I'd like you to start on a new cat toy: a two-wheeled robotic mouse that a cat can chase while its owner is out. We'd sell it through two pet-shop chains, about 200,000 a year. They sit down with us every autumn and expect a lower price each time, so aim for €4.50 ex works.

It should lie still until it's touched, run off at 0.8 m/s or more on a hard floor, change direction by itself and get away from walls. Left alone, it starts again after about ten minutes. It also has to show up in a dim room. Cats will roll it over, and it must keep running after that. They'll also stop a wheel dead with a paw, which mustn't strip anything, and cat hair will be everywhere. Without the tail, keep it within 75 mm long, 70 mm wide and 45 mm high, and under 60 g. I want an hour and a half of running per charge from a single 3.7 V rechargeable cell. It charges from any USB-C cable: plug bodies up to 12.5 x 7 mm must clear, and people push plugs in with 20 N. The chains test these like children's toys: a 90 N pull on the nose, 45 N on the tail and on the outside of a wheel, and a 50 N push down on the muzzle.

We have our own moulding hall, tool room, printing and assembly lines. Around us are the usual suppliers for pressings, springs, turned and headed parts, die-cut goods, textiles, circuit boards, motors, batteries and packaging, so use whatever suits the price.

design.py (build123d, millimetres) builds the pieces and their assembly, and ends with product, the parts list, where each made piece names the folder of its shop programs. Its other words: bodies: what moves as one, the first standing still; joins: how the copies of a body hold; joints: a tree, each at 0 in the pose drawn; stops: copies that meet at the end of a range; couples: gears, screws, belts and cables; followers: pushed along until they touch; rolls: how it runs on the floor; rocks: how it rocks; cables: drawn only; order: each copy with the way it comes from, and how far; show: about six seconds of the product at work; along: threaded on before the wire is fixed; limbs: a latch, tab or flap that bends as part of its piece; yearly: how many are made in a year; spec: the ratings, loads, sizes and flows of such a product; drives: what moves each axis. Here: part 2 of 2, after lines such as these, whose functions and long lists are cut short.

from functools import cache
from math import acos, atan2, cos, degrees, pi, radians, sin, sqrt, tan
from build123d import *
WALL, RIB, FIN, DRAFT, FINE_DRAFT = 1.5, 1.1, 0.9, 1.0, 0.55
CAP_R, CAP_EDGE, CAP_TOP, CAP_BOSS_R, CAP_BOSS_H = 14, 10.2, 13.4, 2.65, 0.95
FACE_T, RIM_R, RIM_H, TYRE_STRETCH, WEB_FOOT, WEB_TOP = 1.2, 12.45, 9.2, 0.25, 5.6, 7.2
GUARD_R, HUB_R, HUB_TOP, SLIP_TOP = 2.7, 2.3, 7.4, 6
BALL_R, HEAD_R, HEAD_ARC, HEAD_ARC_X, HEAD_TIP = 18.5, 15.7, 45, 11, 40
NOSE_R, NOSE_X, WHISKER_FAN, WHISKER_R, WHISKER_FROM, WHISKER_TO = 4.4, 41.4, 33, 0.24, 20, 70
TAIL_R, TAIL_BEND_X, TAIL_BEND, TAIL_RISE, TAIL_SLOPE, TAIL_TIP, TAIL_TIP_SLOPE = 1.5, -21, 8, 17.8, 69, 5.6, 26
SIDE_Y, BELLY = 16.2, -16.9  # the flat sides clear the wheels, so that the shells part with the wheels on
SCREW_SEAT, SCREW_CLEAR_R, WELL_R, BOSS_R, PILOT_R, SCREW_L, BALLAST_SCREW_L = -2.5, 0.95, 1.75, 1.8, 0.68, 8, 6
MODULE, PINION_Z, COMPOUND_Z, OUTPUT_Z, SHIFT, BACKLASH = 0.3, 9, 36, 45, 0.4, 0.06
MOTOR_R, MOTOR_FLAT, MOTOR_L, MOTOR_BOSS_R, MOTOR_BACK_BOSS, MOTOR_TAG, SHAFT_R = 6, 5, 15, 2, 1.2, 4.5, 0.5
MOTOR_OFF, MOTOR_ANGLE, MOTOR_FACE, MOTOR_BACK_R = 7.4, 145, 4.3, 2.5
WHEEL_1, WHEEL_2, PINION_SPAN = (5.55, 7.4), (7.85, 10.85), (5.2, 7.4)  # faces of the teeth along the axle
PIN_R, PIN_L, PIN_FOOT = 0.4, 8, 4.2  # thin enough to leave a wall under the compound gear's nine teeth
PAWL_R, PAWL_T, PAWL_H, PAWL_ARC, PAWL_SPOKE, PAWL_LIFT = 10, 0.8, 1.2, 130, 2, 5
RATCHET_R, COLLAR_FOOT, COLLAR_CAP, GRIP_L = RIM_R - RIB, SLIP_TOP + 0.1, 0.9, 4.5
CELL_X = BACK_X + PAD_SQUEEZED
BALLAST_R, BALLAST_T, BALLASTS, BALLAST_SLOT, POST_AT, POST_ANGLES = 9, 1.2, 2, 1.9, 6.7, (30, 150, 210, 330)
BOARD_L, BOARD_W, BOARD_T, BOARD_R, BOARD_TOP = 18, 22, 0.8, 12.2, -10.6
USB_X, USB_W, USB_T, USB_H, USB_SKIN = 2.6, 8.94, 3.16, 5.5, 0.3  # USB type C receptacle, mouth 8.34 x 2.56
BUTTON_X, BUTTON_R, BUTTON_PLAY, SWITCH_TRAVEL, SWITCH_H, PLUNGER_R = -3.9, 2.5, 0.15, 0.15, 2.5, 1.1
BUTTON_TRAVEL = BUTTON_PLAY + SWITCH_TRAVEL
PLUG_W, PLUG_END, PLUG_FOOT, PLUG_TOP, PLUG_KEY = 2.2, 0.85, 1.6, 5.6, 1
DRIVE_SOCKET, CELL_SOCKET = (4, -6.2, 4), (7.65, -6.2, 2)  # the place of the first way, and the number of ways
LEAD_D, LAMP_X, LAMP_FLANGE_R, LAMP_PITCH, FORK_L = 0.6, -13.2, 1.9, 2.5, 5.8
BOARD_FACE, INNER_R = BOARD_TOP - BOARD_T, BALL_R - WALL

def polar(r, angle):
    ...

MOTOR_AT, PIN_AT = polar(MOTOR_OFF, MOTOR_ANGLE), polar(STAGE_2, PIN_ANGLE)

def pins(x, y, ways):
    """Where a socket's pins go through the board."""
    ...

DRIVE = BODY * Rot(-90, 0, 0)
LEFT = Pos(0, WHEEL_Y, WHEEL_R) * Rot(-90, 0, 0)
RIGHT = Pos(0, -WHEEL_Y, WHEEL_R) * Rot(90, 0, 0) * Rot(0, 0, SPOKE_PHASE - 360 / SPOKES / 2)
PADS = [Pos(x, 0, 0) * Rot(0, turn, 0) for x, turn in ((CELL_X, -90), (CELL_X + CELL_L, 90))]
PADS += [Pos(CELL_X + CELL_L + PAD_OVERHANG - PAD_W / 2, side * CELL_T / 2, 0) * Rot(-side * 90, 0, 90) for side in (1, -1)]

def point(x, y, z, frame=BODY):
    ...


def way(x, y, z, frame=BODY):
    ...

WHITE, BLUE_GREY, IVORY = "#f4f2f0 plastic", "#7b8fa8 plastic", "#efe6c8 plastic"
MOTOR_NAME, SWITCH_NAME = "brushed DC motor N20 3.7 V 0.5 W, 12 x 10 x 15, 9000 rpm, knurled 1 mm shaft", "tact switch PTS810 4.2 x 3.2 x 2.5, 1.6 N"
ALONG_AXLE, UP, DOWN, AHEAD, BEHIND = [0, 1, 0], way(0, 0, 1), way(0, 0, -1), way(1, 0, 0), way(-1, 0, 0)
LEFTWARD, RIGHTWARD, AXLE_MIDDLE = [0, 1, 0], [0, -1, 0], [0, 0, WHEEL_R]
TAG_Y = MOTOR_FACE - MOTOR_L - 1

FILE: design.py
UPPER_TAG, LOWER_TAG = [(MOTOR_AT[0] + x, TAG_Y, -MOTOR_AT[1] - y) for x, y in (polar(MOTOR_TAG, MOTOR_ANGLE + turn) for turn in (90, -90))]


def lead(colour, *stations):
    """A 30 AWG lead through places and headings in the body."""
    return {"d": LEAD_D, "finish": f"{colour} plastic", "through": [["body", point(*at), way(*heading)] for at, heading in stations]}


def into(socket, k):
    """The last two stations of a lead, down into that way of a plug."""
    x, y = socket[0], pins(*socket)[k][1]
    return ((x, y, BOARD_TOP + PLUG_TOP + 5), (0, 0, -1)), ((x, y, BOARD_TOP + PLUG_TOP), (0, 0, -1))


def pawl(name, side):
    """The free part of a pawl, which bends inward over the ratchet's teeth."""
    root = HUB_R + 0.7, -sqrt(PAWL_R**2 - (HUB_R + 0.7) ** 2)
    xs, ys = sorted((side * root[0], side * RIM_R)), sorted((-side * RIM_R, side * 1))
    return {"name": name, "of": "Clutch collar-1", "box": [[xs[0], ys[0], SLIP_TOP], [xs[1], ys[1], RIM_H]],
            "at": point(side * root[0], side * root[1], COLLAR_FOOT + PAWL_H / 2, LEFT), "axis": ALONG_AXLE, "range": [0, PAWL_LIFT]}


def made(name, material, finish, **more):
    return {name: {"folder": name.lower().replace(" ", "_"), "material": material, "finish": finish, **more}}


product = {
    "name": "Two-wheeled robotic mouse cat toy",
    "yearly": 200000,
    "pieces": {
        **made("Lower shell", "ABS", WHITE),
        **made("Upper shell", "ABS", WHITE),
        **made("Head", "ABS", WHITE),
        **made("Nose", "TPU", BLUE_GREY),
        **made("Eye", "ABS", "black plastic"),
        **made("Tail", "TPU", "#8af4f2 plastic"),
        **made("Button", "ABS", WHITE),
        **made("Gear case", "ABS", "#d9d6cc plastic"),
        **made("Gear cover", "ABS", "#d9d6cc plastic"),
        **made("Pinion", "PA6", IVORY),
        **made("Compound gear", "acetal (POM)", "white plastic"),
        **made("Output gear", "PA6", IVORY),
        **made("Axle", "bolt steel 23MnB4", "nickel"),
        **made("Ballast", "steel DC01", "zinc steel"),
        **made("Fixed wheel core", "ABS", WHITE),
        **made("Slip wheel core", "ABS", WHITE),
        **made("Tyre", "TPU", BLUE_GREY),
        **made("Hubcap", "ABS", BLUE_GREY),
        **made("Clutch collar", "acetal (POM)", "white plastic"),
        **made("Board", "FR4", "green plastic"),
        **made("Cell pad", "foam", "black foam"),
        "Motor": {"bought": MOTOR_NAME, "material": "steel", "finish": "zinc steel", "grams": 3.7},
        "Motor rotor": {"bought": MOTOR_NAME, "material": "steel", "finish": "steel", "grams": 1.3},
        "Cell": {"bought": "lithium-polymer pouch cell 701723 3.7 V 220 mAh with protection board, pack 25 x 17.5 x 7.2 at most", "finish": "aluminium", "grams": 5},
        "USB socket": {"bought": "USB-C charging socket, upright, 6 pins, 5.5 high, 5 V", "finish": "stainless steel", "grams": 0.5},
        "Power switch": {"bought": SWITCH_NAME, "finish": "stainless steel", "grams": 0.05},
        "Switch plunger": {"bought": SWITCH_NAME, "finish": "black plastic", "grams": 0.01},
        "Vibration switch": {"bought": "surface-mount vibration switch 3.6 x 2 x 2, 12 V 5 mA", "finish": "black plastic", "grams": 0.03},
        "Drive socket": {"bought": "PicoBlade 1.25 mm upright socket 53047-0410, 4 ways, 1 A", "material": "PA6", "finish": IVORY, "grams": 0.09},
        "Drive plug": {"bought": "PicoBlade 1.25 mm keyed plug 51021-0400, 4 ways, 1 A, crimped on 30 AWG leads", "material": "PA6", "finish": IVORY, "grams": 0.06},
        "Cell socket": {"bought": "PicoBlade 1.25 mm upright socket 53047-0210, 2 ways, 1 A", "material": "PA6", "finish": IVORY, "grams": 0.05},
        "Cell plug": {"bought": "PicoBlade 1.25 mm keyed plug 51021-0200, 2 ways, 1 A, crimped on 30 AWG leads", "material": "PA6", "finish": IVORY, "grams": 0.03},
        "Tail LED": {"bought": "ice blue (cyan) LED lamp, 3 mm, 3 V 20 mA, leads cut short", "finish": "clear", "grams": 0.1},
        "Screw": {"bought": f"TAPPING 1.7x{SCREW_L}"},
        "Ballast screw": {"bought": f"TAPPING 1.7x{BALLAST_SCREW_L}"},
        "Gear pin": {"bought": f"ISO2338 {2 * PIN_R:g}x{PIN_L}"},
    },
    "bodies": {
        "body": ["Lower shell-1"],
        "axle": ["Axle-1", "Output gear-1", "Fixed wheel core-1", "Tyre-1", "Hubcap-1", "Clutch collar-1"],
        "left wheel": ["Slip wheel core-1", "Tyre-2", "Hubcap-2"],
        "compound gear": ["Compound gear-1"],
        "rotor": ["Motor rotor-1", "Pinion-1"],
        "button": ["Button-1"],
        "plunger": ["Switch plunger-1"],
    },
    "joins": [
        ["Eye-1", "Head-1", "glue"], ["Eye-2", "Head-1", "glue"],
        ["Tail LED-1", "Tail-1", "press"],
        ["Gear cover-1", "Gear case-1", "press"], ["Motor-1", "Gear case-1", "press"], ["Gear pin-1", "Gear case-1", "press"],
        ["Pinion-1", "Motor rotor-1", "press"], ["Output gear-1", "Axle-1", "press"],
        ["Fixed wheel core-1", "Axle-1", "press"], ["Clutch collar-1", "Axle-1", "press"],
        ["Hubcap-1", "Fixed wheel core-1", "glue"], ["Hubcap-2", "Slip wheel core-1", "glue"],  # solvent cement, ABS on ABS
        ["USB socket-1", "Board-1", "solder"], ["Power switch-1", "Board-1", "solder"], ["Vibration switch-1", "Board-1", "solder"],
        ["Drive socket-1", "Board-1", "solder"], ["Cell socket-1", "Board-1", "solder"],
        ["Drive plug-1", "Drive socket-1", "press"], ["Cell plug-1", "Cell socket-1", "press"],
        *[[f"Cell pad-{k + 1}", "Cell-1", "glue"] for k in range(len(PADS))],  # by their own adhesive backing
    ],
    "joints": [
        {"name": "axle", "type": "hinge", "on": "body", "moves": "axle", "at": AXLE_MIDDLE, "axis": ALONG_AXLE},
        {"name": "wheel slip", "type": "hinge", "on": "axle", "moves": "left wheel", "at": point(0, 0, SLIP_TOP / 2, LEFT), "axis": ALONG_AXLE},
        {"name": "compound gear", "type": "hinge", "on": "body", "moves": "compound gear", "at": point(*PIN_AT, WHEEL_2[0], DRIVE), "axis": ALONG_AXLE},
        {"name": "rotor", "type": "hinge", "on": "body", "moves": "rotor", "at": point(*MOTOR_AT, MOTOR_FACE, DRIVE), "axis": ALONG_AXLE},
        {"name": "button", "type": "slide", "on": "body", "moves": "button", "at": point(BUTTON_X, 0, BELLY), "axis": UP, "range": [0, BUTTON_TRAVEL]},
        {"name": "plunger", "type": "slide", "on": "body", "moves": "plunger", "at": point(BUTTON_X, 0, BOARD_FACE - SWITCH_H), "axis": UP, "range": [0, SWITCH_TRAVEL]},
    ],
    "stops": [
        {"joint": "button", "at": 0, "between": ["Button-1", "Lower shell-1"]},
        {"joint": "button", "at": BUTTON_TRAVEL, "between": ["Button-1", "Switch plunger-1"]},
    ],
    "limbs": [pawl("front pawl", 1), pawl("rear pawl", -1)],
    "followers": [
        {"joint": "plunger", "between": ["Switch plunger-1", "Button-1"], "toward": -1},
        {"joint": "front pawl", "between": ["front pawl", "Slip wheel core-1"], "toward": -1},
        {"joint": "rear pawl", "between": ["rear pawl", "Slip wheel core-1"], "toward": -1},
    ],
    "couples": [
        {"follows": "compound gear", "drive": "axle", "ratio": -OUTPUT_Z / PINION_Z, "between": ["Compound gear-1", "Output gear-1"]},
        {"follows": "rotor", "drive": "compound gear", "ratio": -COMPOUND_Z / PINION_Z, "between": ["Pinion-1", "Compound gear-1"]},
    ],
    # The motor gives 0.2 mN m at 0.14 A, and 0.31 mN m at the board's current limit of 0.2 A; times 20 at 80%. 450 rpm is 0.94 m/s.
    # The controller ramps each forward start and stop over 0.8 s, which asks 1.8 mN m. To turn, it reverses at half voltage for
    # 0.2 to 0.5 s: every 1 to 2 s, and after 0.3 s at the current limit. After three stalls in a row it rests for 30 s.
    "drives": [{"joint": "axle", "by": ["Motor-1", "Motor rotor-1"], "rated": 0.003, "peak": 0.005, "speed": 2700, "brake": False}],
    # Running forward, the ratchet locks the left wheel to the axle, so both tyres turn with that joint
    "rolls": {"along": [1, 0, 0], "wheels": [["axle", "Tyre-1"], ["axle", "Tyre-2"]], "driven_by": "axle"},
    "rocks": {"axis": [0, -1, 0], "centre": AXLE_MIDDLE, "range": [0, 65]},
    # Rails: VBUS, 5 V 0.2 A from the USB-C socket J1, feeds the charger U1 and tells the controller U2 to stop the motor.
    #   VBAT, 3.7 V from the protected cell, 0.14 A mean and 0.21 A at most, feeds U2 and the bridge Q1 to Q4.
    # Cell BT1: red and black leads to the two-way plug.
    # Motor M1: bridge Q1 to Q4 (0.6 A), blue and red leads from ways 3 and 4 of the four-way plug; no brake, no encoder.
    #   U2's comparator chops the bridge at 0.55 V on the shunt R10, filtered by R11 and C6, so a stalled motor takes 0.2 A and 0.28 W.
    # Tail LED D2: 8 mA from U2 through R4, yellow and white leads from ways 1 and 2 of the same plug.
    # Vibration switch SW2 and power button SW1 stand on the board, each on a wake-up input of U2; a 3 s press stops the bridge and switches off.
    # Each lead loops through the upper shell, with slack to lift its plug clear.
    "cables": [
        lead("red", ((CELL_X, 0, 6.2), (-1, -0.1, 0.1)), ((0.2, -3, 7.2), (0, -1, 0.2)), ((3.8, -6.2, 7), (1, 0, -0.3)), *into(CELL_SOCKET, 0)),
        lead("black", ((CELL_X, 0, 7.6), (-1, -0.1, 0.1)), ((0, -3.8, 8.6), (0, -1, 0.2)), ((3.8, -7.4, 8.2), (1, 0, -0.3)), *into(CELL_SOCKET, 1)),
        lead("yellow", ((LAMP_X + 1, LAMP_PITCH / 2, 0.1), (0.7, 0, 0.8)), ((-7.5, -1.5, 4.8), (0.7, -0.6, 0.3)), ((0.2, -6.1, 5), (1, -0.1, -0.2)), *into(DRIVE_SOCKET, 0)),
        lead("white", ((LAMP_X + 1, -LAMP_PITCH / 2, 0.1), (0.7, 0, 0.8)), ((-7.5, -3.6, 4.6), (0.7, -0.6, 0.3)), ((0.2, -7.4, 5), (1, -0.1, -0.2)), *into(DRIVE_SOCKET, 1)),
        lead("blue", (UPPER_TAG, (0.2, -0.2, 1)), ((-5.5, -10.5, 5), (0.8, 0.4, 0.4)), ((0.2, -8.8, 5.2), (1, 0.1, -0.2)), *into(DRIVE_SOCKET, 2)),
        lead("red", (LOWER_TAG, (0.1, -0.5, 1)), ((-3.4, -13, -1), (0, 0, 1)), ((0.2, -11.2, 4.4), (1, 0.5, 0)), *into(DRIVE_SOCKET, 3)),
    ],
    # The cell is bought with its plug. The lamp is soldered to its two leads of the drive's plug before it goes into the fork;
    # the motor's two are soldered once it sits in the gear case
    "order": [
        {"group": "motor", "steps": [{"put": ["Motor-1", "Motor rotor-1"]}, {"put": ["Pinion-1"], "from": LEFTWARD, "travel": 6}]},
        {"group": "axle", "steps": [{"put": ["Axle-1"]}, {"put": ["Output gear-1"], "from": LEFTWARD, "travel": 26}]},
        {"group": "right wheel", "steps": [{"put": ["Fixed wheel core-1"]}, {"put": ["Tyre-1"], "from": RIGHTWARD, "travel": 12}]},
        {"group": "left wheel", "steps": [{"put": ["Slip wheel core-1"]}, {"put": ["Tyre-2"], "from": LEFTWARD, "travel": 12}]},
        {"group": "drive", "steps": [
            {"put": ["Gear case-1"]},
            {"put": ["Gear pin-1"], "from": LEFTWARD, "travel": 8},
            {"put": ["@motor"], "from": RIGHTWARD, "travel": 28},
            {"put": ["Tail LED-1"], "from": RIGHTWARD, "travel": 22},
            {"put": ["Compound gear-1"], "from": LEFTWARD, "travel": 10},
            {"put": ["@axle"], "from": LEFTWARD, "travel": 40},
            {"put": ["Gear cover-1"], "from": LEFTWARD, "travel": 26},
            {"put": ["@right wheel"], "from": RIGHTWARD, "travel": 12},
            {"put": ["@left wheel"], "from": LEFTWARD, "travel": 14},
            {"put": ["Clutch collar-1"], "from": LEFTWARD, "travel": 8},
            {"put": ["Hubcap-1"], "from": RIGHTWARD, "travel": 8},
            {"put": ["Hubcap-2"], "from": LEFTWARD, "travel": 8},
            {"put": ["Tail-1"], "from": BEHIND, "travel": 8},
        ]},
        {"group": "board", "steps": [
            {"put": ["Board-1"]},
            {"put": ["USB socket-1", "Vibration switch-1"], "from": DOWN, "travel": 8},
            {"put": ["Power switch-1", "Switch plunger-1"], "from": DOWN, "travel": 8},
            {"put": ["Drive socket-1", "Cell socket-1"], "from": UP, "travel": 6},
        ]},
        {"group": "cell", "steps": [
            {"put": ["Cell-1"]},
            *[{"put": [f"Cell pad-{k}"], "from": side, "travel": 5} for k, side in enumerate((BEHIND, AHEAD, LEFTWARD, RIGHTWARD), 1)],
        ]},
        {"group": "head", "steps": [
            {"put": ["Head-1"]},
            {"put": ["Nose-1"], "from": BEHIND, "travel": 40},
            *[{"put": [f"Ballast-{k}"], "from": BEHIND, "travel": 25} for k in range(BALLASTS, 0, -1)],
            {"put": ["Ballast screw-1", "Ballast screw-2"], "from": BEHIND, "travel": 28},
            {"put": ["Eye-1", "Eye-2"], "from": UP, "travel": 10},
        ]},
        {"put": ["Lower shell-1"]},
        {"put": ["Button-1"], "from": UP, "travel": 22},
        {"put": ["@board"], "from": UP, "travel": 22},
        {"put": ["@drive"], "from": UP, "travel": 24},
        {"put": ["Drive plug-1"], "from": UP, "travel": 22},
        {"put": ["@cell"], "from": UP, "travel": 24},
        {"put": ["Cell plug-1"], "from": UP, "travel": 22},
        {"put": ["Upper shell-1"], "from": UP, "travel": 34},
        {"put": ["@head"], "from": AHEAD, "travel": 25},
        {"put": ["Screw-1", "Screw-2", "Screw-3"], "from": DOWN, "travel": 26},
    ],
    "show": [
        {"move": {"button": BUTTON_TRAVEL}, "seconds": 0.3},
        {"move": {"button": 0}, "light": True, "seconds": 0.3},
        {"move": {"axle": 360}, "seconds": 1.6},
        {"move": {"rock": 35}, "seconds": 0.5},
        {"move": {"rock": 0}, "seconds": 0.5},
        {"move": {"axle": 220, "wheel slip": 140}, "seconds": 1.4},
        {"move": {"axle": 500}, "seconds": 1.4},
    ],
    "spec": {
        "size": [60, 60, None], "grams": 44, "volts": 3.7, "watts": 0.55, "run_hours": 1.5,
        # A push on the muzzle, pulls on tail, nose and hubcap, a USB-C plug going in, and a paw that stops the running wheel
        "loads": [
            {"on": "Head-1", "newtons": 50, "way": DOWN, "at": point(HEAD_TIP - WALL, 0, NOSE_R)},
            {"on": "Tail-1", "newtons": 45, "way": BEHIND, "at": point(TAIL_BEND_X, 0, 0)},
            {"on": "Nose-1", "newtons": 90, "way": AHEAD, "at": point(NOSE_X, 0, 0)},
            {"on": "Hubcap-1", "newtons": 45, "way": RIGHTWARD, "at": point(0, 0, CAP_TOP, RIGHT)},
            {"on": "USB socket-1", "newtons": 20, "way": UP, "at": point(USB_X, 0, BELLY)},
            {"joint": "axle", "newton_metres": 0.04},
        ],
    },
}
